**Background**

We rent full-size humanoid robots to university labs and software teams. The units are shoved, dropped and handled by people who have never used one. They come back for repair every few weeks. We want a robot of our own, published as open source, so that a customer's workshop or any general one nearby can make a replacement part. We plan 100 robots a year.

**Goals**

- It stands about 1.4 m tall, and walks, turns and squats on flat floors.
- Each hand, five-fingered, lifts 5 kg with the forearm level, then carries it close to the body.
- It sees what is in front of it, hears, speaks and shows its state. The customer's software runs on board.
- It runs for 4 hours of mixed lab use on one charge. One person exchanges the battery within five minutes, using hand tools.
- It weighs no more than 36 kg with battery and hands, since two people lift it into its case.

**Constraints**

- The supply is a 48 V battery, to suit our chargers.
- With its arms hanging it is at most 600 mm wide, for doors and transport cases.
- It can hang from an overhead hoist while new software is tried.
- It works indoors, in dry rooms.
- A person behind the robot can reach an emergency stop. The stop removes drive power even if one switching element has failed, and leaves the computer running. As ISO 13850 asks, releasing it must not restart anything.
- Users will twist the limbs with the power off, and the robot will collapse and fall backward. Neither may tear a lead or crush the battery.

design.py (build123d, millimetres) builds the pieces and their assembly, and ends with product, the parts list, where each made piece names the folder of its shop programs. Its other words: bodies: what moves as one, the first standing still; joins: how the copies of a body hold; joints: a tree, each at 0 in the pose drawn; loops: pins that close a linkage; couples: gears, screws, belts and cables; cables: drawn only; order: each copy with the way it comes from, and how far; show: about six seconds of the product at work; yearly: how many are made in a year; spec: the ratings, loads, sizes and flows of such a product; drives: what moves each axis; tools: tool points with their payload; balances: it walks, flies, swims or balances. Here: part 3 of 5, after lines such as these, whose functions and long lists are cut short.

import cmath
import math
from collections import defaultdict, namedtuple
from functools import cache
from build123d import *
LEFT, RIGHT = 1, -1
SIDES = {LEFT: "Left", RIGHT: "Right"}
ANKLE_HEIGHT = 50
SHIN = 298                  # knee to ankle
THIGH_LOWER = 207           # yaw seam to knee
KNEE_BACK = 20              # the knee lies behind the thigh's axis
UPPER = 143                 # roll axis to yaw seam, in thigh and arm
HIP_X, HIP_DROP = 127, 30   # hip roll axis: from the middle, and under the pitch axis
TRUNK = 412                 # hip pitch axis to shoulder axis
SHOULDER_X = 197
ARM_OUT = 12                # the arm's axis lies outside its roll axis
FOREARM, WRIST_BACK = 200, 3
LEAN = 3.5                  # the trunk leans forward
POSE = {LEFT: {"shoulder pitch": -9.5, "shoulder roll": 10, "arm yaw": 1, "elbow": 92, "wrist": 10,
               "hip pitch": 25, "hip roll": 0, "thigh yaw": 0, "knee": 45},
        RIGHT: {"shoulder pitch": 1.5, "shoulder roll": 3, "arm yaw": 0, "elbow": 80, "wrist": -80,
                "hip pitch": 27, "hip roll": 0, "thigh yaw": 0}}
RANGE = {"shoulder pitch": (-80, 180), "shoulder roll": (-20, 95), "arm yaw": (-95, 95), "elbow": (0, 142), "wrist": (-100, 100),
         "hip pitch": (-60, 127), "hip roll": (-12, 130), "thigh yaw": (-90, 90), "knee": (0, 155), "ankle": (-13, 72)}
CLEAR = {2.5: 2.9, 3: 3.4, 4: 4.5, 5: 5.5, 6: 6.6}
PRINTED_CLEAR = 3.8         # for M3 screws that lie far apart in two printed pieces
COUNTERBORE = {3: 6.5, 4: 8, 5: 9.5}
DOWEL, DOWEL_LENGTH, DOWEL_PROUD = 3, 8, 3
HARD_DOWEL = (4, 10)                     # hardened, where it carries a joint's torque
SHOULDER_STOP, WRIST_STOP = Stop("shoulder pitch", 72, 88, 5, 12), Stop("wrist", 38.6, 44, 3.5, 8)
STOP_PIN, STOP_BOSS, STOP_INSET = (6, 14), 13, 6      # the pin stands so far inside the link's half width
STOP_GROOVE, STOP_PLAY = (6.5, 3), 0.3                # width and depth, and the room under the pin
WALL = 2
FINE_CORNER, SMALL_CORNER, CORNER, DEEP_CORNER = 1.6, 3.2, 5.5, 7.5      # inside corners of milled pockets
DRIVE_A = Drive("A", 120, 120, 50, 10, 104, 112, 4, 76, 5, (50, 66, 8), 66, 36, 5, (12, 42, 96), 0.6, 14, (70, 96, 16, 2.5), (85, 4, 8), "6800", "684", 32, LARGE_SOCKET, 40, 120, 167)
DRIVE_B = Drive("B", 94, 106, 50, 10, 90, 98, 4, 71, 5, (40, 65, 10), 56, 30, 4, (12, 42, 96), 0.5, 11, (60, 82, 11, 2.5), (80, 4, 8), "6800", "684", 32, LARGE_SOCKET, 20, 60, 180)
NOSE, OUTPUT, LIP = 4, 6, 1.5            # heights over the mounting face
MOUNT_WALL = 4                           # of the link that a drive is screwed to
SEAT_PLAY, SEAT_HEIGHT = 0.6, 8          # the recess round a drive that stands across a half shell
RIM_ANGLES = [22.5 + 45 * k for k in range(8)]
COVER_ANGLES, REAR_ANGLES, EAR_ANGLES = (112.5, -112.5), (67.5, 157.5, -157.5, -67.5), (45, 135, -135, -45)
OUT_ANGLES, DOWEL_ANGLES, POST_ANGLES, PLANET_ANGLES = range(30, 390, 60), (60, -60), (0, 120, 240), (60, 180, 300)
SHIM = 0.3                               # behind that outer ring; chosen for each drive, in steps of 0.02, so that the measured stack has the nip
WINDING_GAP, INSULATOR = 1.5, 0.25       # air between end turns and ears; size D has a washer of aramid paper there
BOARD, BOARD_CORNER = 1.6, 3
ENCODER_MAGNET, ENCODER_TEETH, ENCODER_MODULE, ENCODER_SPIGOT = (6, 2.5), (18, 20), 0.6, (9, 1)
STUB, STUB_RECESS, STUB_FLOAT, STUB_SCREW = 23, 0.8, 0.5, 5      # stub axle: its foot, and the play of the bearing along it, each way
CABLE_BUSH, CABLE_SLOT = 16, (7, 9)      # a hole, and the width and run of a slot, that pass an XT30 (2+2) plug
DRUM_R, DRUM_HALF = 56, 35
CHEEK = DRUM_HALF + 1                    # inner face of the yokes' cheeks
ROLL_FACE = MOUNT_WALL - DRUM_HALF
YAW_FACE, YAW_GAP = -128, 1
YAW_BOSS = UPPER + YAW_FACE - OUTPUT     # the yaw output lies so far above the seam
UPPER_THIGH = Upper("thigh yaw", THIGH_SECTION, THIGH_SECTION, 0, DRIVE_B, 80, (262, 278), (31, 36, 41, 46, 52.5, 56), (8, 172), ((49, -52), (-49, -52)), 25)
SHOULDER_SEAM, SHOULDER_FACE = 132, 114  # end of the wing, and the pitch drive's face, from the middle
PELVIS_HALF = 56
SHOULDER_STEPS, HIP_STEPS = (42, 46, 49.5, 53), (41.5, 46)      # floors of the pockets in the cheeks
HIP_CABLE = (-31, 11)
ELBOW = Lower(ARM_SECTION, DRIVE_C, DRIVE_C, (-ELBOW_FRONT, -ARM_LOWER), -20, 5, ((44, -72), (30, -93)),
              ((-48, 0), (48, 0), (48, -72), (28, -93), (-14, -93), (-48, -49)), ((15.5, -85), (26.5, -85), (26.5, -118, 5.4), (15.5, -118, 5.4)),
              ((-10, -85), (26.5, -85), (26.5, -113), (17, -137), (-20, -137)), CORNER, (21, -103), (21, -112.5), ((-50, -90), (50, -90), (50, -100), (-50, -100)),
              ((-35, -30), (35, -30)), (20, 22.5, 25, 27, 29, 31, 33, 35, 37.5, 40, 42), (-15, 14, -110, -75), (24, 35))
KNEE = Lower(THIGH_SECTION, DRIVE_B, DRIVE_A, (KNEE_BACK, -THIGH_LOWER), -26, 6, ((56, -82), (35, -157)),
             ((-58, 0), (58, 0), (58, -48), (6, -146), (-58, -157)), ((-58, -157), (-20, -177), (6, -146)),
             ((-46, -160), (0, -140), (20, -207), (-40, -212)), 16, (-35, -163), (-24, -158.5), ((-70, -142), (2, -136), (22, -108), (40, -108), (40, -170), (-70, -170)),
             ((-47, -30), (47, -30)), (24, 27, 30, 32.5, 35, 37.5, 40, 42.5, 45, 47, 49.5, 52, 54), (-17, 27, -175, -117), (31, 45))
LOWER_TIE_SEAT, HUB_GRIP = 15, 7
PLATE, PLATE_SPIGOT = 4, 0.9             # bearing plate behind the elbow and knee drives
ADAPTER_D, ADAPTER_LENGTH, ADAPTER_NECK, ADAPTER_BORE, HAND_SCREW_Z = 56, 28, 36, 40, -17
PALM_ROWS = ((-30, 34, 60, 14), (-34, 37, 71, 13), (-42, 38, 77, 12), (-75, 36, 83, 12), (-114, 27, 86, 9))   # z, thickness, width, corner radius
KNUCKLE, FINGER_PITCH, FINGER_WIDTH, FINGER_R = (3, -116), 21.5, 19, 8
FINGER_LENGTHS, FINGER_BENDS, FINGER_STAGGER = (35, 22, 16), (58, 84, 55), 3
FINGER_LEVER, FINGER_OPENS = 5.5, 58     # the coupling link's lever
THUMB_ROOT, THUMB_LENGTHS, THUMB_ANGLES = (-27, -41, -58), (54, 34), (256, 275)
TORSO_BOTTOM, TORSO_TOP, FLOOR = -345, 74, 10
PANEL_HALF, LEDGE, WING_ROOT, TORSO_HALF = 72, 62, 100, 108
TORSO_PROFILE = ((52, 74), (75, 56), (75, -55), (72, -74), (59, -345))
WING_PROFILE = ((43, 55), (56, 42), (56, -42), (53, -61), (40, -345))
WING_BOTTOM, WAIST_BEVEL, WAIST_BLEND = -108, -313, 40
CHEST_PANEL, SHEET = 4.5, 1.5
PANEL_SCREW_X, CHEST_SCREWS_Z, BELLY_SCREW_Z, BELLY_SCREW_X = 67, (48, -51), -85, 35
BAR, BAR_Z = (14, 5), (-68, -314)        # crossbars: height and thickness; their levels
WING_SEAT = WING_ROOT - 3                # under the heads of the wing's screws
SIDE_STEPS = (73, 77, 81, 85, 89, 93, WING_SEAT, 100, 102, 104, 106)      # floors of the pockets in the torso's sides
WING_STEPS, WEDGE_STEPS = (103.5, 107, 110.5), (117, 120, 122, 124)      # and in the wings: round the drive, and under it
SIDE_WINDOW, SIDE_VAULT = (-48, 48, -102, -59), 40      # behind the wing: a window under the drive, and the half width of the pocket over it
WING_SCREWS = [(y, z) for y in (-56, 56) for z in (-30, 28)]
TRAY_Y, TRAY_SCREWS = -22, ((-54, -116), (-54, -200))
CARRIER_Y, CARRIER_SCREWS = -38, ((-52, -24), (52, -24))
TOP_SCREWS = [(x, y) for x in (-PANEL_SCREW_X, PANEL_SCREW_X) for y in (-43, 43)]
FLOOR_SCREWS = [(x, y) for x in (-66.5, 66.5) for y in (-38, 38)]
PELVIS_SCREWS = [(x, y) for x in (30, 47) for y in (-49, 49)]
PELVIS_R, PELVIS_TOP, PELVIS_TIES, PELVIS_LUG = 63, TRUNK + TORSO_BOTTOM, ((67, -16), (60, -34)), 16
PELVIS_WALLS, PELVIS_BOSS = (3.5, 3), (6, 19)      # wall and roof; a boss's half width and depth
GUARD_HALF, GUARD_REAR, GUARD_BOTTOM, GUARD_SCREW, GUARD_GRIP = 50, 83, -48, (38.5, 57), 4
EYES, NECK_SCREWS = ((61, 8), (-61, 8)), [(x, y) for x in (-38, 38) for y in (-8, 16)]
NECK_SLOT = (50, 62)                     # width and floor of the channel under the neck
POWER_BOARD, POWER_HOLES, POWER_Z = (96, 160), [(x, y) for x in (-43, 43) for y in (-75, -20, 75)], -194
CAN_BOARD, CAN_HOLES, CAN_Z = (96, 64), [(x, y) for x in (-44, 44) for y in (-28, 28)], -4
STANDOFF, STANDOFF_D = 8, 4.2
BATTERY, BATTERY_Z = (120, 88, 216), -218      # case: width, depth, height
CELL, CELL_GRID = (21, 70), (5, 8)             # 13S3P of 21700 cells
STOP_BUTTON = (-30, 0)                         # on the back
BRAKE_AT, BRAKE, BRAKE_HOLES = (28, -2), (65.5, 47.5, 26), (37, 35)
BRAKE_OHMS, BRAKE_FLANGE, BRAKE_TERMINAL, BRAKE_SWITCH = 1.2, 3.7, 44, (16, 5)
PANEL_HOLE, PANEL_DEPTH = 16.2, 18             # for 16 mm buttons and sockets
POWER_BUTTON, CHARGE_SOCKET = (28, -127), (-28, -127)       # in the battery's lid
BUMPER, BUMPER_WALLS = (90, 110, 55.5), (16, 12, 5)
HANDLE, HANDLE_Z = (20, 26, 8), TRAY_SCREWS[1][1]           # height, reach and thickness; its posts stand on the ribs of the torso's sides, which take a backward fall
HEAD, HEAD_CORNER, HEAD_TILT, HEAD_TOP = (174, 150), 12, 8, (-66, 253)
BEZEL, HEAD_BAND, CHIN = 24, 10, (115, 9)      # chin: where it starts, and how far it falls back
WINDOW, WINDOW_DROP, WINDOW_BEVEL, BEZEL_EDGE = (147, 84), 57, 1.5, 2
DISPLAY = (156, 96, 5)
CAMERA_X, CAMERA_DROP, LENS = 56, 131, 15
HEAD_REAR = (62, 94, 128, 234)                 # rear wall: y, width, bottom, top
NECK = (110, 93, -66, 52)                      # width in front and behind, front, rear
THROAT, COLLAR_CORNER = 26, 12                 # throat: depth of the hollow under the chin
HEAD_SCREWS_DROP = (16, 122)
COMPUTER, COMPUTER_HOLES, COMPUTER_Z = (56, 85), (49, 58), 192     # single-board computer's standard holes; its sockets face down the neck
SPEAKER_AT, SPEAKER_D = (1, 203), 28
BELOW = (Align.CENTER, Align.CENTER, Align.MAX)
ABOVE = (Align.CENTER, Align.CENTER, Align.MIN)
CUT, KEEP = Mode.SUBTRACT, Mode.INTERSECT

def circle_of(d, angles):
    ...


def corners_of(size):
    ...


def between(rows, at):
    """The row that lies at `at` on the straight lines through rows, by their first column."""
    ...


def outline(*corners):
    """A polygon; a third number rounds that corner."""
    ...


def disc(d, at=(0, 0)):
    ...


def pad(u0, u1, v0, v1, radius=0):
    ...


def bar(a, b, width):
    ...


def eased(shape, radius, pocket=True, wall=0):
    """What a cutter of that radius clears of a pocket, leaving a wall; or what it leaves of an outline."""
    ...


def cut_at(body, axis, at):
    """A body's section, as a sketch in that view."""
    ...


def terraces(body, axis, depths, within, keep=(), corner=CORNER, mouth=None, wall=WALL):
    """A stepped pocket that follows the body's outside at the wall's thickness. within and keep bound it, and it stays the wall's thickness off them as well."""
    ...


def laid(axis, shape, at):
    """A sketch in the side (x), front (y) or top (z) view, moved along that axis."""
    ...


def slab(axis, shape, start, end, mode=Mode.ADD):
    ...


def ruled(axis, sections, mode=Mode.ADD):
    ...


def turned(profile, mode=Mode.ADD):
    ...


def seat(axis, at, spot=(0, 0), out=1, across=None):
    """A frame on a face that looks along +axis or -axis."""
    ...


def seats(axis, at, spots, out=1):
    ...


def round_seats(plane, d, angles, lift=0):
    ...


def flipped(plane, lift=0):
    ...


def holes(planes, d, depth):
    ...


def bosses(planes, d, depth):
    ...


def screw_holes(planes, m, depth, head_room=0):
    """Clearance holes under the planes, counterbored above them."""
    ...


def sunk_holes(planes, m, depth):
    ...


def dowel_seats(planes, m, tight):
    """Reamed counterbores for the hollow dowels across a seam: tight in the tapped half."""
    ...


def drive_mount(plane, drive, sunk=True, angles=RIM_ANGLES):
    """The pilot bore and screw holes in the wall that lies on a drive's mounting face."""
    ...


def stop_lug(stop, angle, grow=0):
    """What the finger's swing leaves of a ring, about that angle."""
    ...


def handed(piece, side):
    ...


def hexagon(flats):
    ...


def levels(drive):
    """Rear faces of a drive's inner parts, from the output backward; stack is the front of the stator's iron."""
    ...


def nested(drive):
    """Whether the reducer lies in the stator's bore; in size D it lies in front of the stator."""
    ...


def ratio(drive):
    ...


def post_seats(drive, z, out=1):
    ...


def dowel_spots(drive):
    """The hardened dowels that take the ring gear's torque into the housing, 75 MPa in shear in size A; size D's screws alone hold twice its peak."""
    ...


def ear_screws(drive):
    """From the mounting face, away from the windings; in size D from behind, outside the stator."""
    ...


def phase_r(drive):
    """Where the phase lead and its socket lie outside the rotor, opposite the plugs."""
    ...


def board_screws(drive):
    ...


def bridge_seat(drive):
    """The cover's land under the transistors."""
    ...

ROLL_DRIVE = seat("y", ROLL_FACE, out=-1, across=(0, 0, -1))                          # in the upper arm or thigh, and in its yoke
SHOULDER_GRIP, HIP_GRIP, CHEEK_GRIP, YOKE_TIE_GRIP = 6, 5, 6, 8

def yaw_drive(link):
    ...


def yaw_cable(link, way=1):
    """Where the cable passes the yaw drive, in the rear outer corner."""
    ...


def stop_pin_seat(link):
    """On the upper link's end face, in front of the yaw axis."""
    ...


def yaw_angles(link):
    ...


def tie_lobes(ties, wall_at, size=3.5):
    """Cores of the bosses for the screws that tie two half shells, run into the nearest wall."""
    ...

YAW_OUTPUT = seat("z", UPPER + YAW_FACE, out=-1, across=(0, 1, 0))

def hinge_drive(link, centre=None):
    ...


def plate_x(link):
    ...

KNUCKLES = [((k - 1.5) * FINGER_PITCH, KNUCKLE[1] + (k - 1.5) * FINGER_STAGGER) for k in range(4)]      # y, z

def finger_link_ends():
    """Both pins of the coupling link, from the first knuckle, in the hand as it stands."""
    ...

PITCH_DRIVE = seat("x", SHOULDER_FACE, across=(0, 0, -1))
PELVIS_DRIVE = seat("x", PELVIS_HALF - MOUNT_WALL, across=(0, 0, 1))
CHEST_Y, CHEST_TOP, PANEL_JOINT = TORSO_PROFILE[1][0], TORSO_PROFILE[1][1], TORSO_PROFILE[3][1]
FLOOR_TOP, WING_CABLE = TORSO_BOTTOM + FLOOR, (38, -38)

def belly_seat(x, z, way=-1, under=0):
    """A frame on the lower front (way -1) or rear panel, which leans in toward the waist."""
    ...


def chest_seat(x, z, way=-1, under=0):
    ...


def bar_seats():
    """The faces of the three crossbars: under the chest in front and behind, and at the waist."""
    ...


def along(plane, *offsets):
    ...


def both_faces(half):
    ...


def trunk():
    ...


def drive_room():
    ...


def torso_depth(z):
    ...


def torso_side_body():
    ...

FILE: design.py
def make_torso_side():
    body, ledge = torso_side_body(), CHEST_Y - CHEST_PANEL
    rim = both_faces([(ledge, CHEST_TOP), (ledge, PANEL_JOINT), (torso_depth(FLOOR_TOP) - SHEET, FLOOR_TOP)])      # top, floor and panels lie on it
    tray_screws = [(way * y, z) for y, z in TRAY_SCREWS for way in (-1, 1)]
    lobes = tie_lobes(tray_screws, 80, 2) + [bar((y, z), (y, z + way), 7) for spots, z, way in ((TOP_SCREWS, CHEST_TOP - 8, 20), (FLOOR_SCREWS, FLOOR_TOP + 9, -20)) for x, y in spots if x > 0]
    for way in (-1, 1):
        lobes += [pad(way * 61, way * 80, BELLY_SCREW_Z - 3, CHEST_SCREWS_Z[1] + 3), pad(way * 65, way * 80, CHEST_SCREWS_Z[0] - 3, 60), pad(way * 49, way * 80, -350, BAR_Z[1] + 11)]
    with BuildPart() as side:
        add(body)
        slab("x", pad(-90, 90, TORSO_BOTTOM - 1, TORSO_TOP + 1) - rim, LEDGE, PANEL_HALF, CUT)
        for face in [*bar_seats(), belly_seat(0, BAR_Z[1], 1, SHEET)]:
            notch = Plane(face.origin + Vector(LEDGE, 0, 0), face.z_dir, (1, 0, 0)) * pad(-BAR[1], 8, -BAR[0] / 2 - 3.2, BAR[0] / 2 + 3.2, 3.2)
            extrude(notch, amount=PANEL_HALF - LEDGE, dir=(1, 0, 0), mode=CUT)
            holes([p.offset(-BAR[1]) for p in along(face, PANEL_SCREW_X)], 3, 12)
        terraces(body, "x", (LEDGE, *SIDE_STEPS), rim + pad(-SIDE_VAULT, SIDE_VAULT, 0, TORSO_TOP), lobes)
        slab("x", pad(*SIDE_WINDOW, DEEP_CORNER), WING_SEAT, WING_ROOT, CUT)
        slab("x", drive_room(), LEDGE, WING_ROOT, CUT)
        screw_holes(seats("x", WING_SEAT, WING_SCREWS, -1), 4, WING_ROOT - WING_SEAT, 35)
        holes(seats("z", CHEST_TOP, [s for s in TOP_SCREWS if s[0] > 0]), 4, 16)
        holes(seats("z", FLOOR_TOP, [s for s in FLOOR_SCREWS if s[0] > 0], -1), 5, 17)
        for way in (-1, 1):
            holes([chest_seat(PANEL_SCREW_X, z, way, CHEST_PANEL) for z in CHEST_SCREWS_Z], 3, 14)
            holes([belly_seat(PANEL_SCREW_X, BELLY_SCREW_Z, way, SHEET)], 3, 14)
        holes(seats("x", LEDGE, tray_screws, -1), 3, 9)
    return side.part


def wing_body():
    edge = -WING_PROFILE[0][1]
    with BuildPart() as wing:
        add(trunk())
        # the underside slopes up to the shoulder, with a bevel at both edges
        ruled("x", [(x, outline((-80, 80), (-80, z + 80 - flat), (-flat, z), (flat, z), (80, z + 80 - flat), (80, 80)))
                    for x, z, flat in ((WING_ROOT, WING_BOTTOM, 63), (TORSO_HALF, WING_BOTTOM, 51), (SHOULDER_SEAM, edge, WING_PROFILE[0][0]))], KEEP)
    return wing.part


def make_shoulder_wing():
    body = wing_body()
    with BuildPart() as wing:
        add(body)
        terraces(body, "x", (WING_ROOT, *WING_STEPS, SHOULDER_FACE), pad(-80, 80, -120, 80), tie_lobes(WING_SCREWS, 80, 2.5))
        terraces(body, "x", (SHOULDER_FACE, *WEDGE_STEPS), pad(-80, 80, -120, 1 - WING_PROFILE[0][1]))
        slab("x", drive_room(), WING_ROOT, SHOULDER_FACE, CUT)
        slab("x", eased(cut_at(body, "x", SHOULDER_SEAM - 0.1), CORNER, wall=WALL), SHOULDER_FACE + MOUNT_WALL, SHOULDER_SEAM, CUT)       # room for the cable's loop
        slab("x", stop_lug(SHOULDER_STOP, 270), SHOULDER_FACE + MOUNT_WALL, SHOULDER_FACE + MOUNT_WALL + SHOULDER_STOP.height)
        drive_mount(PITCH_DRIVE, DRIVE_B, False)
        holes(seats("x", SHOULDER_FACE + MOUNT_WALL, [WING_CABLE, (-WING_CABLE[0], WING_CABLE[1])]), CABLE_BUSH, MOUNT_WALL)
        holes(seats("x", WING_ROOT, WING_SCREWS, -1), 4, 10)
    return wing.part


def make_torso_top():
    width, floor = NECK_SLOT
    with BuildPart() as body:
        slab("x", both_faces([TORSO_PROFILE[0], (CHEST_Y, CHEST_TOP + 0.5), (CHEST_Y, CHEST_TOP)]), -PANEL_HALF, PANEL_HALF)
        slab("y", pad(-width / 2, width / 2, floor, TORSO_TOP), -CHEST_Y, CHEST_Y, CUT)
    lobes = tie_lobes(TOP_SCREWS, 80) + tie_lobes(NECK_SCREWS, 20) + tie_lobes(CARRIER_SCREWS, 80, 2.5) + tie_lobes(EYES, 80, 5.5)
    with BuildPart() as top:
        add(body.part)
        terraces(body.part, "z", (CHEST_TOP, floor - 2.5, 65, TORSO_TOP - 2.5), pad(-80, 80, -80, 80), lobes, 3.3)
        screw_holes(seats("z", TORSO_TOP - 6, TOP_SCREWS), 4, 12, 6)
        screw_holes(seats("z", CHEST_TOP + 2, NECK_SCREWS, -1), 3, TORSO_TOP - CHEST_TOP, 2)
        holes(seats("z", TORSO_TOP, EYES), 8, TORSO_TOP - CHEST_TOP)
        holes(seats("z", CHEST_TOP, CARRIER_SCREWS, -1), 3, 10)
    return top.part


LEG_CABLES, IMU_SCREWS, FLOOR_RIB = ((13, -45), (-13, -45)), ((-10, -30), (10, -30)), (18, 21)


def make_torso_floor():
    depth = TORSO_PROFILE[4][0] - SHEET
    pelvis = [(way * x, y) for x, y in PELVIS_SCREWS for way in (-1, 1)]
    with BuildPart() as floor:
        slab("z", pad(-PANEL_HALF, PANEL_HALF, -depth, depth), TORSO_BOTTOM, FLOOR_TOP)
        for x0, x1, front in ((-59, -FLOOR_RIB[1], -41), (-FLOOR_RIB[0], FLOOR_RIB[0], -22), (FLOOR_RIB[1], 59, -41)):       # pockets between ribs
            slab("z", pad(x0, x1, front, 41, CORNER), FLOOR_TOP, TORSO_BOTTOM + 3, CUT)
        screw_holes(seats("z", FLOOR_TOP - 5.5, pelvis), 5, FLOOR, 5.5)
        screw_holes(seats("z", TORSO_BOTTOM + 5.5, FLOOR_SCREWS, -1), 5, FLOOR, 5.5)
        holes(seats("z", FLOOR_TOP, LEG_CABLES), CABLE_BUSH, FLOOR)
        holes(seats("z", FLOOR_TOP, IMU_SCREWS), 3, FLOOR)
    return floor.part


def make_crossbar():
    with BuildPart() as crossbar:
        Box(2 * PANEL_HALF - 0.4, *BAR, align=BELOW)
        sunk_holes(along(Plane.XY, -PANEL_SCREW_X, PANEL_SCREW_X), 3, BAR[1])
        holes(along(Plane.XY, -BELLY_SCREW_X, BELLY_SCREW_X), 3, BAR[1])
    return crossbar.part


def brake_seat():
    return flipped(chest_seat(*BRAKE_AT, under=CHEST_PANEL))


def brake_screws(lift=0):
    return [brake_seat().offset(lift).shift_origin(brake_seat().from_local_coords((*spot, lift))) for spot in corners_of(BRAKE_HOLES)]


def make_chest_panel(rear=False):
    inside, half, pocket = CHEST_PANEL - CHEST_Y, PANEL_HALF - 0.3, pad(-60, 60, -55, 50, 8)
    (x, z), (length, width, _) = BRAKE_AT, BRAKE
    with BuildPart() as panel:
        slab("x", outline((inside, CHEST_TOP - 0.2), (-CHEST_Y, CHEST_TOP - 0.2), (-CHEST_Y, TORSO_PROFILE[2][1]), (1 - TORSO_PROFILE[3][0], PANEL_JOINT + 0.5), (inside, PANEL_JOINT + 0.5)), -half, half)
        slab("y", eased(pocket - pad(x - width / 2, PANEL_HALF, z - length / 2, z + length / 2), DEEP_CORNER) if rear else pocket, inside, SHEET - CHEST_Y, CUT)
        (screw_holes if rear else sunk_holes)([chest_seat(way * PANEL_SCREW_X, z) for way in (-1, 1) for z in CHEST_SCREWS_Z], 3, CHEST_PANEL)      # the bumpers' feet lie on the rear ones
        if rear:    # stop button, the head's cable and the brake resistor
            holes([chest_seat(*STOP_BUTTON)], PANEL_HOLE, CHEST_PANEL)
            holes([chest_seat(*HEAD_CABLE)], CABLE_BUSH, CHEST_PANEL)
            holes(brake_screws(), 4, CHEST_PANEL)
    return panel.part


def bumper_seats():
    """On the feet, over the back panel's screw holes."""
    return seats("y", CHEST_Y + BUMPER_WALLS[2], [(PANEL_SCREW_X, way * (CHEST_SCREWS_Z[0] - CHEST_SCREWS_Z[1]) / 2) for way in SIDES])


def make_bumper():
    """Drawn for the left side, about the middle between its screws. Its two posts bear on the solid corners of the torso's side."""
    (outer, rear, half), (post, beam, foot) = BUMPER, BUMPER_WALLS
    flank = between([(PANEL_HALF, CHEST_Y), (SHOULDER_SEAM, WING_PROFILE[1][0])], outer)[1]
    with BuildPart() as bumper:
        slab("z", outline((LEDGE, CHEST_Y), (PANEL_HALF, CHEST_Y), (outer, flank), (outer, rear), (PANEL_HALF, rear), (PANEL_HALF, CHEST_Y + foot), (LEDGE, CHEST_Y + foot)), -half, half)
        slab("x", outline((0, -half), (rear, -half, 10), (rear, half, 10), (0, half)) - pad(-20, rear - beam, post - half, half - post, 8), LEDGE - 1, outer + 1, KEEP)
        holes(bumper_seats(), PRINTED_CLEAR, foot)
    return bumper.part


HEAD_CABLE = (-45, 30)
BELLY = belly_seat(0, PANEL_JOINT, under=SHEET)


def belly_holes():
    spots = [(way * x, z) for way in (-1, 1) for x, z in ((PANEL_SCREW_X, BELLY_SCREW_Z), (BELLY_SCREW_X, BAR_Z[1]))]
    return [belly_seat(x, z) for x, z in spots]


def make_belly_panel():
    length = math.dist(*TORSO_PROFILE[3:])
    with BuildPart() as panel:
        slab("z", pad(0.3 - PANEL_HALF, PANEL_HALF - 0.3, -length, -0.5, 1), 0, SHEET)
        screw_holes([Plane(BELLY.to_local_coords(p.origin)) for p in belly_holes()], 3, SHEET)
    return panel.part


TRAY, TRAY_FLANGE, TRAY_Z = 1.5, 38, (-275, -106)


def make_board_tray():
    y, half = TRAY_Y, LEDGE
    with BuildPart() as tray:
        slab("z", outline((-half, y - TRAY_FLANGE), (-half, y, 2 * TRAY), (half, y, 2 * TRAY), (half, y - TRAY_FLANGE), (half - TRAY, y - TRAY_FLANGE),
                          (half - TRAY, y - TRAY, TRAY), (TRAY - half, y - TRAY, TRAY), (TRAY - half, y - TRAY_FLANGE)), *TRAY_Z)
        holes(seats("x", half, TRAY_SCREWS), CLEAR[3], 2 * half)
        holes(seats("y", y, [(u, POWER_Z + v) for u, v in POWER_HOLES]), STANDOFF_D, TRAY)
    return tray.part


def make_board(size, pattern):
    with BuildPart() as board:
        slab("z", pad(-size[0] / 2, size[0] / 2, -size[1] / 2, size[1] / 2, BOARD_CORNER), 0, BOARD)
        holes(seats("z", BOARD, pattern), 3.2, BOARD)
    return board.part


def make_can_carrier():
    y, half = CARRIER_Y, 58
    spots = [(u, CAN_Z + v) for u, v in CAN_HOLES]
    with BuildPart() as carrier:
        slab("y", pad(-50, 50, -42, CHEST_TOP, 4) + pad(-half, half, 42, CHEST_TOP), y, y + 3)
        slab("z", pad(-half, half, y, y + 20), CHEST_TOP - 4, CHEST_TOP)
        screw_holes(seats("z", CHEST_TOP - 4, CARRIER_SCREWS, -1), 3, 4)
        bosses(seats("y", y - 5, spots, -1), 8, 5)
        holes(seats("y", y - 5, spots, -1), 4, 8)
        slab("y", pad(-32, 32, -26, 18, 6), y, y + 3, CUT)
    return carrier.part


def make_inertial_unit():
    with BuildPart() as unit:
        slab("z", pad(-14, 14, -5, 5, 2), 0, 2)
        slab("z", pad(-6, 6, -5, 5), 2, 12)
        screw_holes(seats("z", 2, [(x, 0) for x, y in IMU_SCREWS]), 3, 2)
    return unit.part


def make_stop_button():
    with BuildPart() as button:
        turned([(0, 20), (10, 19), (15, 15), (15, 12), (7, 12), (7, 6), (10, 6), (10, 0), (8, 0), (8, -28), (0, -28)])
    return button.part


def make_brake_resistor():
    """Wire-wound in an aluminium case, with a terminal at each end and a thermal switch on its back; its fins are left out"""
    length, width, height = BRAKE
    with BuildPart() as resistor:
        Box(width, length, BRAKE_FLANGE, align=ABOVE)
        slab("y", outline((-height / 2, 0), (height / 2, 0), (height / 2, height, 4), (-height / 2, height, 4)), -length / 2, length / 2)
        slab("y", disc(4, (0, height / 2)), -BRAKE_TERMINAL, BRAKE_TERMINAL)
        slab("z", disc(BRAKE_SWITCH[0]), height, height + BRAKE_SWITCH[1])
        holes(seats("z", BRAKE_FLANGE, corners_of(BRAKE_HOLES)), CLEAR[4], BRAKE_FLANGE)
    return resistor.part


def make_power_button():
    with BuildPart() as button:
        turned([(0, 1), (6, 1), (6, 1.5), (8, 1.5), (9, 0.5), (9, 0), (8, 0), (8, -PANEL_DEPTH), (0, -PANEL_DEPTH)])
    return button.part


def make_charge_socket():
    with BuildPart() as inlet:
        turned([(0, -6), (6, -6), (6, 6), (7.5, 6), (7.5, 2), (9.5, 2), (9.5, 0), (8, 0), (8, -10), (6, -10), (6, -PANEL_DEPTH), (0, -PANEL_DEPTH)])
        slab("z", pad(-1, 1, 5, 6.5), -6, 6)        # key
    return inlet.part


def make_button_nut():
    with BuildPart() as nut:
        slab("z", hexagon(19), 0, 3)
        Hole(8)
    return nut.part


def make_eye_bolt():
    with BuildPart() as eye:
        turned([(0, -13), (4, -13), (4, 0), (10, 0), (10, 3), (6, 7), (0, 7)])
        with Locations(Plane.YZ.shift_origin((0, 0, 18.5))):
            Torus(14, 4)
    return eye.part


# The battery slides in from behind on two skids, and its lid is the lower back of the torso; drawn out 30, it bares its plug
BATTERY_FRONT = TRAY_Y + 1
BATTERY_REAR = BATTERY_FRONT + 79
BATTERY_TOP, BATTERY_PLUG = BATTERY_Z + BATTERY[2] / 2, BATTERY_REAR - 9
PROTECTION_TOP = BATTERY_TOP - 24
BATTERY_LID_SCREWS = [(u, BATTERY_Z + v) for u, v in corners_of((BATTERY[0] - 9, BATTERY[2] - 9))]


def battery_outline(inset=0):
    half, high = BATTERY[0] / 2 - inset, BATTERY[2] / 2 - inset
    return pad(-half, half, BATTERY_Z - high, BATTERY_Z + high, 4.5 - inset)


def lid_seat(x, z):
    return belly_seat(x, z, 1, -2)


def battery_screws(z):
    return [lid_seat(way * PANEL_SCREW_X, z) for way in (-1, 1)]


def make_battery_case():
    with BuildPart() as case:
        slab("y", battery_outline(), BATTERY_FRONT, BATTERY_REAR)
        slab("y", battery_outline(2), BATTERY_FRONT + 2, BATTERY_REAR, CUT)
        bosses(seats("y", BATTERY_REAR, BATTERY_LID_SCREWS), 8.8, BATTERY_REAR - BATTERY_FRONT - 1)
        holes(seats("y", BATTERY_REAR, BATTERY_LID_SCREWS), 4, 9)
        slab("z", pad(-11.5, 11.5, BATTERY_PLUG - 6, BATTERY_PLUG + 6), BATTERY_TOP, BATTERY_Z, CUT)      # window for the XT90 socket
        skid = outline((BATTERY_FRONT, BATTERY_TOP - BATTERY[2]), (BATTERY_FRONT + 10, FLOOR_TOP + 0.3), (BATTERY_REAR - 3, FLOOR_TOP + 0.3), (BATTERY_REAR - 3, BATTERY_TOP - BATTERY[2]))
        for way in (-1, 1):
            slab("x", skid, *[way * x for x in FLOOR_RIB])
    return case.part


def make_battery_lid():
    top, bottom = belly_seat(0, PANEL_JOINT - 0.5, 1), belly_seat(0, TORSO_BOTTOM, 1)
    with BuildPart() as lid:
        slab("x", outline(*[(p.origin.Y + out * p.z_dir.Y, p.origin.Z + out * p.z_dir.Z) for p, out in ((top, -SHEET), (top, 2), (bottom, 2), (bottom, -SHEET))]), 0.3 - PANEL_HALF, PANEL_HALF - 0.3)
        with BuildPart():
            slab("y", battery_outline(), BATTERY_REAR, CHEST_Y)
            slab("y", battery_outline(2), BATTERY_REAR, CHEST_Y, CUT)
            bosses(seats("y", BATTERY_REAR, BATTERY_LID_SCREWS, -1), 8.8, 20)
            split(bisect_by=top, keep=Keep.BOTTOM)
        grip, (high, reach, thick), edge = belly_seat(0, HANDLE_Z, 1).origin.Y, HANDLE, PANEL_HALF - 0.3
        bow = outline((-edge, grip), (-edge, grip + reach, 6), (edge, grip + reach, 6), (edge, grip))
        slab("z", bow - pad(-LEDGE - 0.5, LEDGE + 0.5, grip - reach, grip + reach - thick, 5), HANDLE_Z - high / 2, HANDLE_Z + high / 2)
        holes([lid_seat(*POWER_BUTTON), lid_seat(*CHARGE_SOCKET)], PANEL_HOLE, SHEET + 2.1)
        holes(seats("y", BATTERY_REAR + 2, BATTERY_LID_SCREWS), PRINTED_CLEAR, 2)
        holes(seats("y", BATTERY_REAR + 2, BATTERY_LID_SCREWS, -1), COUNTERBORE[3], 20)
        bosses(battery_screws(BAR_Z[1]), 8.8, SHEET + 2 + BAR[1])       # they reach the ledge on which a crossbar lies in front
        screw_holes(battery_screws(BELLY_SCREW_Z) + battery_screws(BAR_Z[1]), 3, SHEET + 2 + BAR[1])
    return lid.part


def make_cell_pack():
    (d, length), (across, high) = CELL, CELL_GRID
    front, low = BATTERY_FRONT + 2, BATTERY_Z - BATTERY[2] / 2 + 12
    spots = [((i - (across - 1) / 2) * (d + 0.5), low + d / 2 + j * (d + 0.5)) for j in range(high) for i in range(across)][:39]
    half, top = across * (d + 0.5) / 2, low + high * (d + 0.5)
    with BuildPart() as pack:
        bosses(seats("y", front + 2, spots, -1), d, length)
        for y in (front, front + 2 + length):       # holders with the nickel strips
            slab("y", pad(-half, half, low, top), y, y + 2)
        slab("z", pad(-45, 45, front, BATTERY_PLUG - 12), top, PROTECTION_TOP)       # protection board
        slab("z", pad(-10.5, 10.5, BATTERY_PLUG - 5, BATTERY_PLUG + 5), top, BATTERY_TOP - 2.5)
    return pack.part


def pelvis_view(grow=0, lug=True):
    shape = disc(2 * (PELVIS_R + grow)) + pad(-PELVIS_R - grow, PELVIS_R + grow, 0, PELVIS_TOP)
    return eased(shape + bar(*PELVIS_TIES, 13 + 2 * grow), CORNER, pocket=False) if lug else shape


def pelvis_room():
    """The drive's bore, run out into the upper corners round the bosses of the floor's screws"""
    (wall, roof), (beside, depth) = PELVIS_WALLS, PELVIS_BOSS
    room = disc(DRIVE_A.rim + SEAT_PLAY) + pad(wall - PELVIS_R, PELVIS_R - wall, 0, PELVIS_TOP - roof)
    for way in (-1, 1):
        room -= pad(way * (PELVIS_SCREWS[-1][1] - beside), way * 80, PELVIS_TOP - depth, 80, CORNER)
    return eased(room, DEEP_CORNER)


def make_pelvis_half(side):
    with BuildPart() as pelvis:
        slab("x", pelvis_view(lug=False), 0, PELVIS_HALF)
        slab("x", pelvis_view(), 0, PELVIS_LUG)       # the lug behind
        slab("x", pelvis_room(), 0, PELVIS_DRIVE.origin.X, CUT)
        slab("x", eased(outline((-59.5, 0), (-59.5, 47), (-75, 47), (-75, 80), (75, 80), (75, 47), (59.5, 47), (59.5, 0)), 3.2), 0, 20, CUT)       # cable ways
        drive_mount(PELVIS_DRIVE, DRIVE_A)
        holes(seats("z", PELVIS_TOP, PELVIS_SCREWS), 5, 14)
        holes(seats("x", PELVIS_LUG, PELVIS_TIES), CLEAR[5] if side == LEFT else 5, PELVIS_LUG)
        dowel_seats(seats("x", 0, PELVIS_TIES, -1), 5, side == RIGHT)
        holes([seat("y", PELVIS_R, GUARD_SCREW)], 3, 9)
    return handed(pelvis.part, side)


def make_pelvis_cover():
    def side_view(grow):
        return disc(2 * (PELVIS_R + grow)) + pad(-PELVIS_R - grow, 0, 0, PELVIS_TOP - 0.3)

    with BuildPart() as cover:
        slab("x", (side_view(1.6) - side_view(0.1)) & outline((-80, 80), (-80, -60), (-50, -60), (0, 0), (0, 80)), -PELVIS_HALF, PELVIS_HALF)
    return cover.part


def guard_seats():
    return [seat("y", PELVIS_R + GUARD_GRIP, (way * GUARD_SCREW[0], GUARD_SCREW[1])) for way in SIDES]


def make_pelvis_guard():
    """Behind the pelvis, over the loops of the hips' leads; its rib bears on the pelvis in a fall"""
    def side_view(inset):
        top, rear = PELVIS_TOP - 0.3 - inset, GUARD_REAR - inset
        return outline((PELVIS_R, top), (rear, top, 12 - inset), (rear, GUARD_BOTTOM + inset, 18 - inset), (PELVIS_R, GUARD_BOTTOM + inset))

    with BuildPart() as guard:
        slab("x", side_view(0) - side_view(WALL), -GUARD_HALF, GUARD_HALF)
        slab("x", side_view(0) - pelvis_view(0.3), -1.5, 1.5)
        for plane in guard_seats():
            x, _, z = plane.origin
            slab("x", side_view(0) & pad(0, GUARD_REAR, z - 5, PELVIS_TOP), x - 5, x + 5)
        screw_holes(guard_seats(), 3, GUARD_GRIP, GUARD_REAR - PELVIS_R)
    return guard.part


# ================================================================ head
FACE = Plane((0, *HEAD_TOP), (1, 0, 0), (0, -math.cos(math.radians(HEAD_TILT)), math.sin(math.radians(HEAD_TILT))))      # z out of the face, y up
CHIN_ANGLE = math.degrees(math.atan2(CHIN[1], HEAD[1] - CHIN[0]))
CHIN_FACE = Plane(Pos(0, -CHIN[0], 0) * Rot(CHIN_ANGLE, 0, 0))
HEAD_TAB = BEZEL + HEAD_BAND / 2


def face_outline(inset=0):
    half = HEAD[0] / 2 - inset
    return pad(-half, half, inset - HEAD[1], -inset, HEAD_CORNER - inset)


def camera_seats():
    return [CHIN_FACE.shift_origin(CHIN_FACE.from_local_coords((way * CAMERA_X, CHIN[0] - CAMERA_DROP))) for way in (1, -1)]


def head_screw_seats(inset=0):
    return [seat("x", way * (HEAD[0] / 2 - inset), (-drop, -HEAD_TAB), way) for way in (1, -1) for drop in HEAD_SCREWS_DROP]


def make_head_bezel():
    def window(grow):
        wide, high = WINDOW[0] / 2 + grow, WINDOW[1] / 2 + grow
        return pad(-wide, wide, -WINDOW_DROP - high, high - WINDOW_DROP, 1.5 + grow)

    half = HEAD[0] / 2
    with BuildPart() as bezel:
        slab("z", face_outline(), -BEZEL, 0)
        split(bisect_by=CHIN_FACE, keep=Keep.BOTTOM)
        fillet([e for e in bezel.edges().filter_by(Axis.Z, reverse=True) if e.center().Z > 1 - BEZEL and (e.center() - CHIN_FACE.origin).length > 1], BEZEL_EDGE)
        with BuildPart(mode=CUT):
            slab("z", face_outline(WALL), -BEZEL, -3)
            split(bisect_by=CHIN_FACE.offset(-3), keep=Keep.BOTTOM)
        ruled("z", [(-3, window(0)), (-WINDOW_BEVEL, window(0)), (0, window(WINDOW_BEVEL))], CUT)
        holes(camera_seats(), LENS + 0.4, 3)
        holes(camera_seats(), LENS + 7, 1)
        for way in (-1, 1):     # tabs that reach into the shell
            for drop in HEAD_SCREWS_DROP:
                tab = pad(-drop - 4.5, 4.5 - drop, -BEZEL - HEAD_BAND + 0.5, 8 - BEZEL)
                slab("x", tab, way * (half - WALL - 0.3), way * (half - WALL - 6.3))
                slab("x", tab & pad(-HEAD[1], 0, -BEZEL, 0), way * (half - 1), way * (half - WALL - 1))
        holes(head_screw_seats(WALL + 0.3), 4, 6)
    return bezel.part


def head_loft(inset):
    y, width, bottom, top = HEAD_REAR
    rear = laid("y", pad(inset - width / 2, width / 2 - inset, bottom + inset, top - inset, HEAD_CORNER / 2 - inset / 2), y - inset)
    return [FACE.offset(-BEZEL) * face_outline(inset), FACE.offset(-BEZEL - HEAD_BAND) * face_outline(inset), rear]


def neck_outline(inset=0):
    front_width, rear_width, front, rear = NECK
    return outline(*[(way * (width / 2 - inset), y, 6 - inset) for way, width, y in ((1, front_width, front + inset), (1, rear_width, rear - inset), (-1, rear_width, rear - inset), (-1, front_width, front + inset))])


def speaker_seat(under=0):
    """A frame on the head's left flank."""
    band = FACE.from_local_coords((HEAD[0] / 2, SPEAKER_AT[1] - HEAD_TOP[1], -BEZEL - HEAD_BAND))
    rear = Vector(HEAD_REAR[1] / 2, HEAD_REAR[0], SPEAKER_AT[1])
    normal = Vector(rear.Y - band.Y, band.X - rear.X, 0).normalized()
    x = between([(band.Y, band.X), (rear.Y, rear.X)], SPEAKER_AT[0])[1]
    return Plane(Vector(x, *SPEAKER_AT) - normal * under, (0, 0, 1), normal)


COMPUTER_Y, NECK_FLOOR = HEAD_REAR[0] - WALL - 6, 4
USB_MOUTH = (COMPUTER_Z + COMPUTER_HOLES[1] / 2 + 3.5 - COMPUTER[1], 12.5, 9)       # its level, height over the board's underside, and depth
COMPUTER_SPOTS = [(u, COMPUTER_Z + v) for u, v in corners_of(COMPUTER_HOLES)]


def make_head_shell():
    front, rear = NECK[2:]
    apron = between([(-y, z) for y, z in TORSO_PROFILE[:2]], front)[1]
    with BuildPart() as shell:
        slab("z", neck_outline(), apron, 131)
        slab("x", both_faces([(TORSO_PROFILE[0][0] + 0.3, TORSO_TOP), (CHEST_Y + 0.3, CHEST_TOP)]), -60, 60, CUT)
        slab("y", pad(-NECK_SLOT[0] / 2, NECK_SLOT[0] / 2, 50, TORSO_TOP), front, 0, CUT)
        slab("x", outline((front - 1, TORSO_TOP - 8), (front + 16, 104, 30), (front + 16, 140), (front - 1, 140)), -60, 60, CUT)      # the collar leans back
        for way in (-1, 1):     # and its lower corners are cut off
            slab("y", outline((way * NECK[0] / 2, TORSO_TOP), (way * (NECK[0] / 2 - COLLAR_CORNER), apron), (way * NECK[0] / 2, apron)), front - 1, 0, CUT)
        slab("y", pad(-46, 46, 81, 160, 20), front, front + THROAT, CUT)
        extrude(FACE.offset(-BEZEL) * face_outline(-0.3), amount=40, mode=CUT)
        loft(head_loft(0), ruled=True)
        loft(head_loft(WALL), ruled=True, mode=CUT)
        slab("z", neck_outline(WALL) & pad(-60, 60, front + THROAT + WALL, 60), TORSO_TOP + NECK_FLOOR, 132, CUT)
        bosses(seats("z", TORSO_TOP, NECK_SCREWS, -1), 10, 8)
        holes(seats("z", TORSO_TOP, NECK_SCREWS, -1), 4, 8)
        slab("y", pad(-20, 20, 86, 112, 5), rear - 5, rear + 1, CUT)       # cable and air opening
        screw_holes([Plane(FACE.location * p.location) for p in head_screw_seats()], 3, WALL + 0.2)
        bosses(seats("y", COMPUTER_Y, COMPUTER_SPOTS, -1), 7.5, 7)
        holes(seats("y", COMPUTER_Y, COMPUTER_SPOTS, -1), 3.5, 6)
        for z in range(165, 215, 8):        # vents
            slab("y", bar((-16, z), (16, z), 3), COMPUTER_Y, HEAD_REAR[0], CUT)
        grille = speaker_seat()
        bosses([grille.offset(-1.5)], SPEAKER_D + 4, 3.5)
        holes([grille.offset(1)], 24, 1.8)
        holes([grille, *round_seats(grille, 14, OUT_ANGLES)], 4, 6)
        holes([seat("x", HEAD[0] / 2, (-22, 158))], 3, 16)      # microphone port
        slab("x", bar((13, SPEAKER_AT[1]), (30, SPEAKER_AT[1]), 2.5), 50, HEAD[0] / 2, CUT)
    return shell.part


def make_display():
    with BuildPart() as display:
        Box(*DISPLAY, align=BELOW)
        slab("z", pad(-35, 35, -25, 25), -DISPLAY[2], -DISPLAY[2] - 5)     # its driver board
    return display.part


def make_camera():
    with BuildPart() as camera:
        turned([(0, 3.5), (4, 3), (5, 2.2), (LENS / 2 - 1, 2.8), (LENS / 2, 2), (LENS / 2, 0), (0, 0)])
        Box(22, 20, 6, align=BELOW)
    return camera.part


def make_computer():
    half, low = COMPUTER[0] / 2, USB_MOUTH[0] - COMPUTER_Z
    with BuildPart() as computer:
        slab("z", pad(-half, half, low, low + COMPUTER[1], 3), 0, BOARD)
        holes(seats("z", BOARD, corners_of(COMPUTER_HOLES)), 2.7, BOARD)
        slab("z", pad(-19, 19, -20, 22), BOARD, 5)
        for x in range(-18, 19, 6):     # cooler
            slab("z", pad(x - 1, x + 1, -20, 22), 5, 13)
        for x in (-18, 0, 18):      # USB and network sockets
            slab("z", pad(x - 7, x + 7, low, low + 17), BOARD, 16)
            for height in (USB_MOUTH[1] - 7.5, USB_MOUTH[1]):
                slab("z", pad(x - 6.2, x + 6.2, low, low + USB_MOUTH[2]), height - 2.5, height + 2.5, CUT)
    return computer.part


def make_speaker():
    with BuildPart() as speaker:
        turned([(0, 0), (SPEAKER_D / 2, 0), (SPEAKER_D / 2, -3), (8, -6), (8, -9), (0, -9)])
    return speaker.part


# ================================================================ where everything goes
PLACES, BODIES = defaultdict(list), defaultdict(list)
SCREWS, JOINS, JOINTS, COUPLES, LOOPS, DRIVEN, TOOLS, MOTORS = {}, [], [], [], [], [], [], []
X, Y, Z = (1, 0, 0), (0, 1, 0), (0, 0, 1)


class Frame:
    """A link's frame in the robot. On the right side it mirrors what was drawn for the left."""

    def __init__(self, body, place, side=LEFT):
        self.body, self.place, self.side = body, place, side

    def flip(self, v):
        return Vector(self.side * Vector(v).X, Vector(v).Y, Vector(v).Z)

    def point(self, v=(0, 0, 0)):
        return (self.place * Pos(self.flip(v))).position

    def way(self, v):
        return self.point(v) - self.point()

    def at(self, plane):
        return Frame(self.body, self.place * Plane(self.flip(plane.origin), self.flip(plane.x_dir), self.flip(plane.z_dir)).location)

    def moved(self, offset, body=None):
        return Frame(body or self.body, self.place * Pos(self.flip(offset)), self.side)

    def hinged(self, name, offset, axis, angle, span=None):
        """The next link, turned about a hinge; span is its range from upright."""
        base = self.moved(offset)
        turning = self.flip(axis) * self.side
        JOINTS.append({"name": name, "type": "hinge", "on": self.body, "moves": name, "at": base.point(), "axis": self.way(axis) * self.side,
                       **({"range": [round(end - angle, 2) for end in span]} if span else {})})
        return Frame(name, base.place * Location((0, 0, 0), turning, angle), self.side)


def put(piece, frame):
    PLACES[piece].append(frame.place)
    BODIES[frame.body].append(copy := f"{piece}-{len(PLACES[piece])}")
    return copy


def fit(steps, copies, way=None, travel=60):
    """A step of the assembly; a list of steps goes in as a group that was built aside."""
    if isinstance(copies, list) and isinstance(copies[0], dict):
        steps.append({"group": (name := copies[0].get("group") and copies[0]["group"] + " set" or copies[0]["put"][0] + " group"), "steps": copies})
        copies = "@" + name
    steps.append({"put": [copies] if isinstance(copies, str) else copies, **({"from": way, "travel": travel} if way else {})})
    return copies


def fit_piece(steps, piece, frame, way=None, travel=60):
    return fit(steps, put(piece, frame), way and frame.way(way), travel)


def fit_screws(steps, kind, m, length, frame, planes, sunk=1):
    # Every screw that goes into metal is set with threadlocker, the link screws too
    SCREWS[piece := f"{kind} screw M{m}x{length}"] = (kind, m, length)
    ways = defaultdict(list)
    for plane in planes:
        ways[tuple(round(v, 5) for v in frame.way(plane.z_dir))].append(put(piece, frame.at(plane)))
    for way, copies in ways.items():
        fit(steps, copies, way, length + sunk)


def fit_bush(steps, piece, host, frame):
    # Slit bushes that close round the lead and spring into their holes
    JOINS.append([fit_piece(steps, piece, frame, Z, 15), host, "press"])


def fit_strip(steps, host, frame):
    JOINS.append([fit_piece(steps, "Grommet strip", frame, (0, 0, -1), 20), host, "glue"])


def fit_inserts(steps, m, host, frame, planes):
    # Knurled brass inserts, melted into the nylon
    for plane in planes:
        JOINS.append([fit_piece(steps, f"Insert M{m}", frame.at(plane), Z, 5), host, "press"])


def fit_dowels(steps, m, host, frame, planes):
    for plane in planes:
        JOINS.append([fit_piece(steps, f"Hollow dowel M{m}", frame.at(plane), Z, 10), host, "press"])


def fit_bearing(steps, name, outer, inner, way, travel=20):
    """Both rings of a bearing, each on its own body."""
    rings = [put(f"{name} outer ring", outer), put(f"{name} inner ring", inner)]
    fit(steps, rings, way, travel)
    return rings

def build_drive(drive, joint, case, output):
    """A joint drive, from its output backward. case and output are its frames on the two links."""
    z, name, steps, back = levels(drive), f"Drive {drive.name}", [], case.way((0, 0, -1))
    hinge = next(j for j in JOINTS if j["name"] == joint)
    rotor = Frame(f"{joint} rotor", case.place)
    JOINTS.append({"name": rotor.body, "type": "hinge", "on": case.body, "moves": rotor.body, "at": case.point(), "axis": hinge["axis"]})

    def level(frame, height):
        return frame.moved((0, 0, height))

    housing = fit_piece(steps, f"{name} housing", case)
    for spot in dowel_spots(drive):
        JOINS.append([fit_piece(steps, "Hardened dowel", case.moved((*spot, -0.3 - HARD_DOWEL[1])), (0, 0, -1), 50), housing, "press"])
    roller = fit_bearing(steps, f"{name} roller bearing", level(case, z.roller), level(output, z.roller), back, 50)
    fit_piece(steps, f"{name} shim", level(case, z.roller - SHIM), (0, 0, -1), 50)
    flange = fit_piece(steps, f"{name} output flange", output, Z, 20)
    dowels = [put("Dowel", output.moved((*spot, OUTPUT + DOWEL_PROUD - DOWEL_LENGTH))) for spot in circle_of(drive.out_circle, DOWEL_ANGLES)]
    fit(steps, dowels, -back, 10)
    cage, fixed, spinning, lid = [], [], [], []
    carrier, sun = fit(cage, [put(f"{name} planet carrier", output), put(f"{name} sun gear", rotor)])
    tip = fit_bearing(cage, f"Bearing {drive.sun_bearing}", level(output, z.flange), level(rotor, z.flange), -back, 10)
    fit(steps, cage, back, 50)
    fit_screws(steps, "Countersunk", drive.screw, 5 * math.floor((OUTPUT - z.carrier) / 5), output, post_seats(drive, z.carrier, -1), 30)
    sleeve = fit_piece(fixed, f"{name} stator carrier", case)
    gear = fit_piece(fixed, f"{name} ring gear", case, Z, 25)
    if not nested(drive):
        JOINS.append([fit_piece(fixed, "Insulating washer", level(case, z.back - INSULATOR), (0, 0, -1), 25), sleeve, "glue"])
    stator = fit_piece(fixed, f"{name} stator", case, (0, 0, -1), 30)
    fit(steps, fixed, back, 50)
    fit_screws(steps, "Button", drive.ears[1], 8, case, ear_screws(drive), 5 if nested(drive) else 35)
    phases = fit_piece(steps, drive.phases.name, case.moved((-phase_r(drive), 0, z.rear)), (0, 0, -1), 20)
    hub = fit_piece(spinning, f"{name} rotor hub", rotor)
    main = fit_bearing(spinning, f"Bearing {drive.rotor_bearing}", level(case, z.cup), level(rotor, z.cup), -back, 10)
    magnets = fit_piece(spinning, f"{name} magnet ring", rotor, Z, 40)
    fit(steps, spinning, back, 50)
    pinion = fit_piece(steps, "Encoder pinion", level(rotor, z.encoder), (0, 0, -1), 15)
    encoder = fit_piece(steps, "Encoder magnet", level(rotor, z.encoder + ENCODER_SPIGOT[1] - ENCODER_MAGNET[1]), (0, 0, -1), 15)
    cover = fit_piece(lid, f"{name} cover", case)
    thermal = fit_piece(lid, "Thermal pad", case.at(bridge_seat(drive)), Z, 15)
    fit_piece(lid, f"{name} driver board", case, Z, 15)
    fit_screws(lid, "Cap", 2.5, 5, case, seats("z", z.rear, board_screws(drive)))
    fit(steps, lid, back, 15)
    fit_screws(steps, "Countersunk", drive.screw, 16, case, round_seats(flipped(Plane.XY, -drive.length), drive.circle, COVER_ANGLES))
    # Retaining compound in the motor's round seats; the sun's hexagon and the carrier's screwed posts carry the torque, and the compound only takes up their play. The pad is self-adhesive.
    JOINS.extend([*pair, "glue"] for pair in ((stator, sleeve), (magnets, hub), (sun, hub), (carrier, flange), (pinion, hub), (encoder, pinion), (thermal, cover),
                                              (tip[0], flange), (main[0], sleeve), (phases, housing)))
    # The roller bearing's outer ring goes in with retaining compound too, which holds it when the housing is warm.
    JOINS.extend([*pair, "press"] for pair in (*((d, flange) for d in dowels), (roller[0], housing), (roller[1], flange), (gear, sleeve),
                                               (tip[1], sun), (main[1], hub)))
    MOTORS.append((drive, case))
    upright = case.body == hinge["on"]      # in the roll joints the case turns and the output stands
    COUPLES.append({"follows": rotor.body, "drive": joint, "ratio": ratio(drive) * (1 if upright else -1), "between": [sun, carrier], "unit": True})
    DRIVEN.append({"joint": joint, "by": [stator, magnets], "rated": drive.rated, "peak": drive.peak, "speed": 6 * drive.rpm})
    return steps


def fit_drive(steps, drive, joint, case, output, kind="Cap", angles=RIM_ANGLES, travel=70):
    """Puts a drive against the wall that it is screwed to, and its screws."""
    fit(steps, build_drive(drive, joint, case, output), case.way((0, 0, -1)), travel)
    fit_mount_screws(steps, drive, case, kind, angles)


def fit_mount_screws(steps, drive, case, kind, angles):
    fit_screws(steps, kind, drive.screw, 12, case, round_seats(Plane.XY, drive.circle, angles, MOUNT_WALL), 40 if kind == "Countersunk" else 1)


def fit_output_screws(steps, drive, output, grip, length, sunk=1):
    fit_screws(steps, "Cap", drive.out_screw, length, output, round_seats(Plane.XY, drive.out_circle, OUT_ANGLES, OUTPUT + grip), sunk)


def with_bearing(piece, frame, plane, axle_body):
    """A cheek with the support bearing pressed in."""
    steps = []
    host = fit_piece(steps, piece, frame)
    at = frame.at(flipped(plane))
    outer, _ = fit_bearing(steps, "Bearing 6804", at, Frame(axle_body, at.place), frame.way(plane.z_dir))
    JOINS.append([outer, host, "press"])
    return steps


def with_stub(piece, frame, plane, wall):
    steps = []
    fit_piece(steps, piece, frame)
    fit_piece(steps, "Stub axle", frame.at(plane), Z, 15)
    fit_screws(steps, "Countersunk", STUB_SCREW, 10 if wall == MOUNT_WALL else 12, frame, [flipped(plane, -wall)])
    return steps


def host_of(steps):
    return steps[0]["put"][0]


def build_limb_top(steps, names, fork, yoke, upper, lower, link, ties, m):
    """Roll and yaw joints of an arm or leg: the upper link goes into the yoke from behind."""
    front, rear, cheek_plate = names
    shared = Frame(upper.body, upper.place) if link is UPPER_THIGH else upper      # both thighs have the same shells
    yaw_case, group = shared.at(yaw_drive(link)), []
    shell, proud = fit_piece(group, front, shared), YAW_GAP + STOP_GROOVE[1] - STOP_PLAY
    fit_dowels(group, 4, shell, shared, seats("y", 0, link.ties))
    JOINS.append([fit_piece(group, "Stop pin", shared.at(stop_pin_seat(link).offset(proud - STOP_PIN[1])), Z, 15), shell, "press"])
    fit_drive(group, DRIVE_B, upper.body, shared.at(ROLL_DRIVE), yoke.at(ROLL_DRIVE), "Countersunk")
    fit(group, build_drive(link.drive, lower.body, yaw_case, lower.at(YAW_OUTPUT)), upper.way(Y), 110)
    back = with_stub(rear, shared, seat("y", DRUM_HALF), MOUNT_WALL)
    fit_strip(back, host_of(back), upper.at(yaw_cable(link)))
    fit(group, back, upper.way(Y), 70)
    fit_screws(group, "Countersunk", 4, 35, shared, round_seats(flipped(ROLL_DRIVE, ROLL_FACE - DRUM_HALF), DRIVE_B.circle, REAR_ANGLES))
    fit_screws(group, "Cap", 4, 35, shared, seats("y", link.tie_seat, link.ties))
    fit_mount_screws(group, link.drive, yaw_case, "Cap", yaw_angles(link))
    fit(steps, group, yoke.way(Y), 130)
    fit_output_screws(steps, DRIVE_B, yoke.at(ROLL_DRIVE), CHEEK_GRIP, 16)
    fit_dowels(steps, m, fork, yoke, seats("y", CHEEK, ties))
    support = with_bearing(cheek_plate, yoke, seat("y", CHEEK, out=-1), upper.body)
    if link is UPPER_THIGH:
        fit_bush(support, "Short cable bush", host_of(support), yoke.at(seat("y", HIP_STEPS[-1], HIP_CABLE, -1)))
    fit(steps, support, yoke.way(Y), 40)
    fit_screws(steps, "Cap", m, 20, yoke, seats("y", CHEEK + YOKE_TIE_GRIP, ties))


def build_hinge_link(steps, names, link, lower, fork):
    """The elbow or knee link on the yaw output, with its drive."""
    inner, outer, plate, strip = names
    halves = []
    fit_dowels(halves, 4, fit_piece(halves, inner, lower), lower, seats("x", 0, [*link.ties, link.ear]))
    shell = fit_piece(halves, outer, lower, X)
    JOINS.append([fit_piece(halves, "Hardened dowel", lower.at(seat("x", plate_x(link) + PLATE - 0.3 - HARD_DOWEL[1], link.pin)), Z, 15), shell, "press"])
    fit_screws(halves, "Cap", 4, 25, lower, seats("x", LOWER_TIE_SEAT, link.ties))
    JOINS.append([fit_piece(halves, strip, lower, Z, 20), host_of(halves), "glue"])
    fit(steps, halves, lower.way((0, 0, -1)), 30)
    fit_output_screws(steps, link.yaw, lower.at(YAW_OUTPUT), YAW_BOSS + link.top, 25 if link is KNEE else 20, -link.axis[1])
    fit_drive(steps, link.drive, fork.body, lower.at(hinge_drive(link)), fork.at(hinge_drive(link, (0, 0))), "Countersunk", travel=90)
    centre, rear = lower.moved((0, *link.axis)), plate_x(link) + PLATE
    fit(steps, with_stub(plate, centre, seat("x", rear), PLATE + PLATE_SPIGOT), lower.way(X), 40)
    fit_screws(steps, "Countersunk", link.drive.screw, 20, centre, round_seats(flipped(hinge_drive(link, (0, 0)), link.face - rear), link.drive.circle, REAR_ANGLES))
    fit_screws(steps, "Countersunk", 4, 40 if link is KNEE else 35, lower, [seat("x", rear, link.ear)])


def fit_fork_inner(steps, piece, cap, link, fork, outside):
    host = fit_piece(steps, piece, fork, (-1, 0, 0))
    fit_output_screws(steps, link.drive, fork.at(hinge_drive(link, (0, 0))), HUB_GRIP, 16, 40)
    # A dab of silicone holds the cap, which is prised off to reach the screws
    JOINS.append([fit_piece(steps, cap, fork.at(seat("x", -outside, out=-1)), Z, 15), host, "glue"])
    return host


def fork_seat(link):
    return seat("x", plate_x(link) + PLATE + 1, out=-1)


def build_hand(steps, side, hand):
    word = SIDES[side]
    parts = [palm := put(f"{word} palm", hand)]
    for k, knuckle_at in enumerate(KNUCKLES, 1):
        name = f"{word.lower()} finger {k}"
        root = Frame(hand.body, hand.moved((KNUCKLE[0], *knuckle_at)).place * Rot(0, 0, 90 - 90 * side))
        base = root.hinged(name, (0, 0, 0), Y, FINGER_BENDS[0], (FINGER_BENDS[0] - FINGER_OPENS, FINGER_BENDS[0]))
        tip = base.hinged(f"{name} tip", (0, 0, -FINGER_LENGTHS[0]), Y, FINGER_BENDS[1])
        start, end = finger_link_ends()
        link = root.hinged(f"{name} link", (start[0], 0, start[1]), Y, 0)
        LOOPS.append({"between": [link.body, tip.body], "at": root.point((end[0], 0, end[1])), "axis": root.way(Y)})
        parts += [finger := put("Finger base", base), put("Finger tip", tip), put("Finger link", Frame(link.body, root.place))]
        DRIVEN.append({"joint": name, "by": [palm, finger], "rated": 0.5, "peak": 1, "speed": 200})
    thumb = hand.hinged(f"{word.lower()} thumb", THUMB_ROOT, (-1, 0, 0), 0, (0, 45))
    parts.append(put("Thumb", thumb))
    DRIVEN.append({"joint": thumb.body, "by": [palm, parts[-1]], "rated": 0.6, "peak": 1.2, "speed": 130})
    fit(steps, parts, hand.way((0, 0, -1)), 40)
    fit_screws(steps, "Button", 5, 12, hand, [seat("x", way * (ADAPTER_BORE / 2 + 4), (0, HAND_SCREW_Z), way) for way in (1, -1)])
    TOOLS.append({"on": palm, "at": hand.point((-PALM_ROWS[3][1] / 2, 0, KNUCKLE[1])), "payload_kg": 5})


def limb_joint(frame, name, offset, axis, angle=None):
    return frame.hinged(f"{SIDES[frame.side].lower()} {name}", offset, axis, POSE[frame.side][name] if angle is None else angle, RANGE[name])


def arm_frames(side):
    yoke = limb_joint(Frame("torso", CHEST.place, side), "shoulder pitch", (SHOULDER_FACE + OUTPUT, 0, 0), (-1, 0, 0)).moved((SHOULDER_X - SHOULDER_FACE - OUTPUT, 0, 0))
    upper = limb_joint(yoke, "shoulder roll", (0, 0, 0), (0, -1, 0))
    lower = limb_joint(upper, "arm yaw", (ARM_OUT, 0, -UPPER), Z)
    forearm = limb_joint(lower, "elbow", (0, *ELBOW.axis), (-1, 0, 0))
    return yoke, upper, lower, forearm, limb_joint(forearm, "wrist", (0, WRIST_BACK, -FOREARM), Z)


def knee_drop(side):
    """How far the knee lies under the hip's pitch axis."""
    thigh = math.radians(POSE[side]["hip pitch"] - LEAN)
    return (HIP_DROP + UPPER + THIGH_LOWER) * math.cos(thigh) + KNEE_BACK * math.sin(thigh)


HIP_HEIGHT = ANKLE_HEIGHT + knee_drop(LEFT) + SHIN * math.cos(math.radians(POSE[LEFT]["knee"] - POSE[LEFT]["hip pitch"] + LEAN))
PELVIS = Frame("torso", Pos(0, 0, HIP_HEIGHT) * Rot(LEAN, 0, 0))
CHEST = PELVIS.moved((0, 0, TRUNK))


def ankle_angle(side):
    """The shin's slope at which the sole lies flat on the floor."""
    return math.degrees(math.acos((HIP_HEIGHT - ANKLE_HEIGHT - knee_drop(side)) / SHIN))


def leg_frames(side):
    yoke = limb_joint(Frame("torso", PELVIS.place, side), "hip pitch", (PELVIS_HALF, 0, 0), (-1, 0, 0)).moved((HIP_X - PELVIS_HALF, 0, -HIP_DROP))
    upper = limb_joint(yoke, "hip roll", (0, 0, 0), (0, -1, 0))
    lower = limb_joint(upper, "thigh yaw", (0, 0, -UPPER), Z)
    shin = limb_joint(lower, "knee", (0, *KNEE.axis), X, ankle_angle(side) + POSE[side]["hip pitch"] - LEAN)
    return yoke, upper, lower, shin
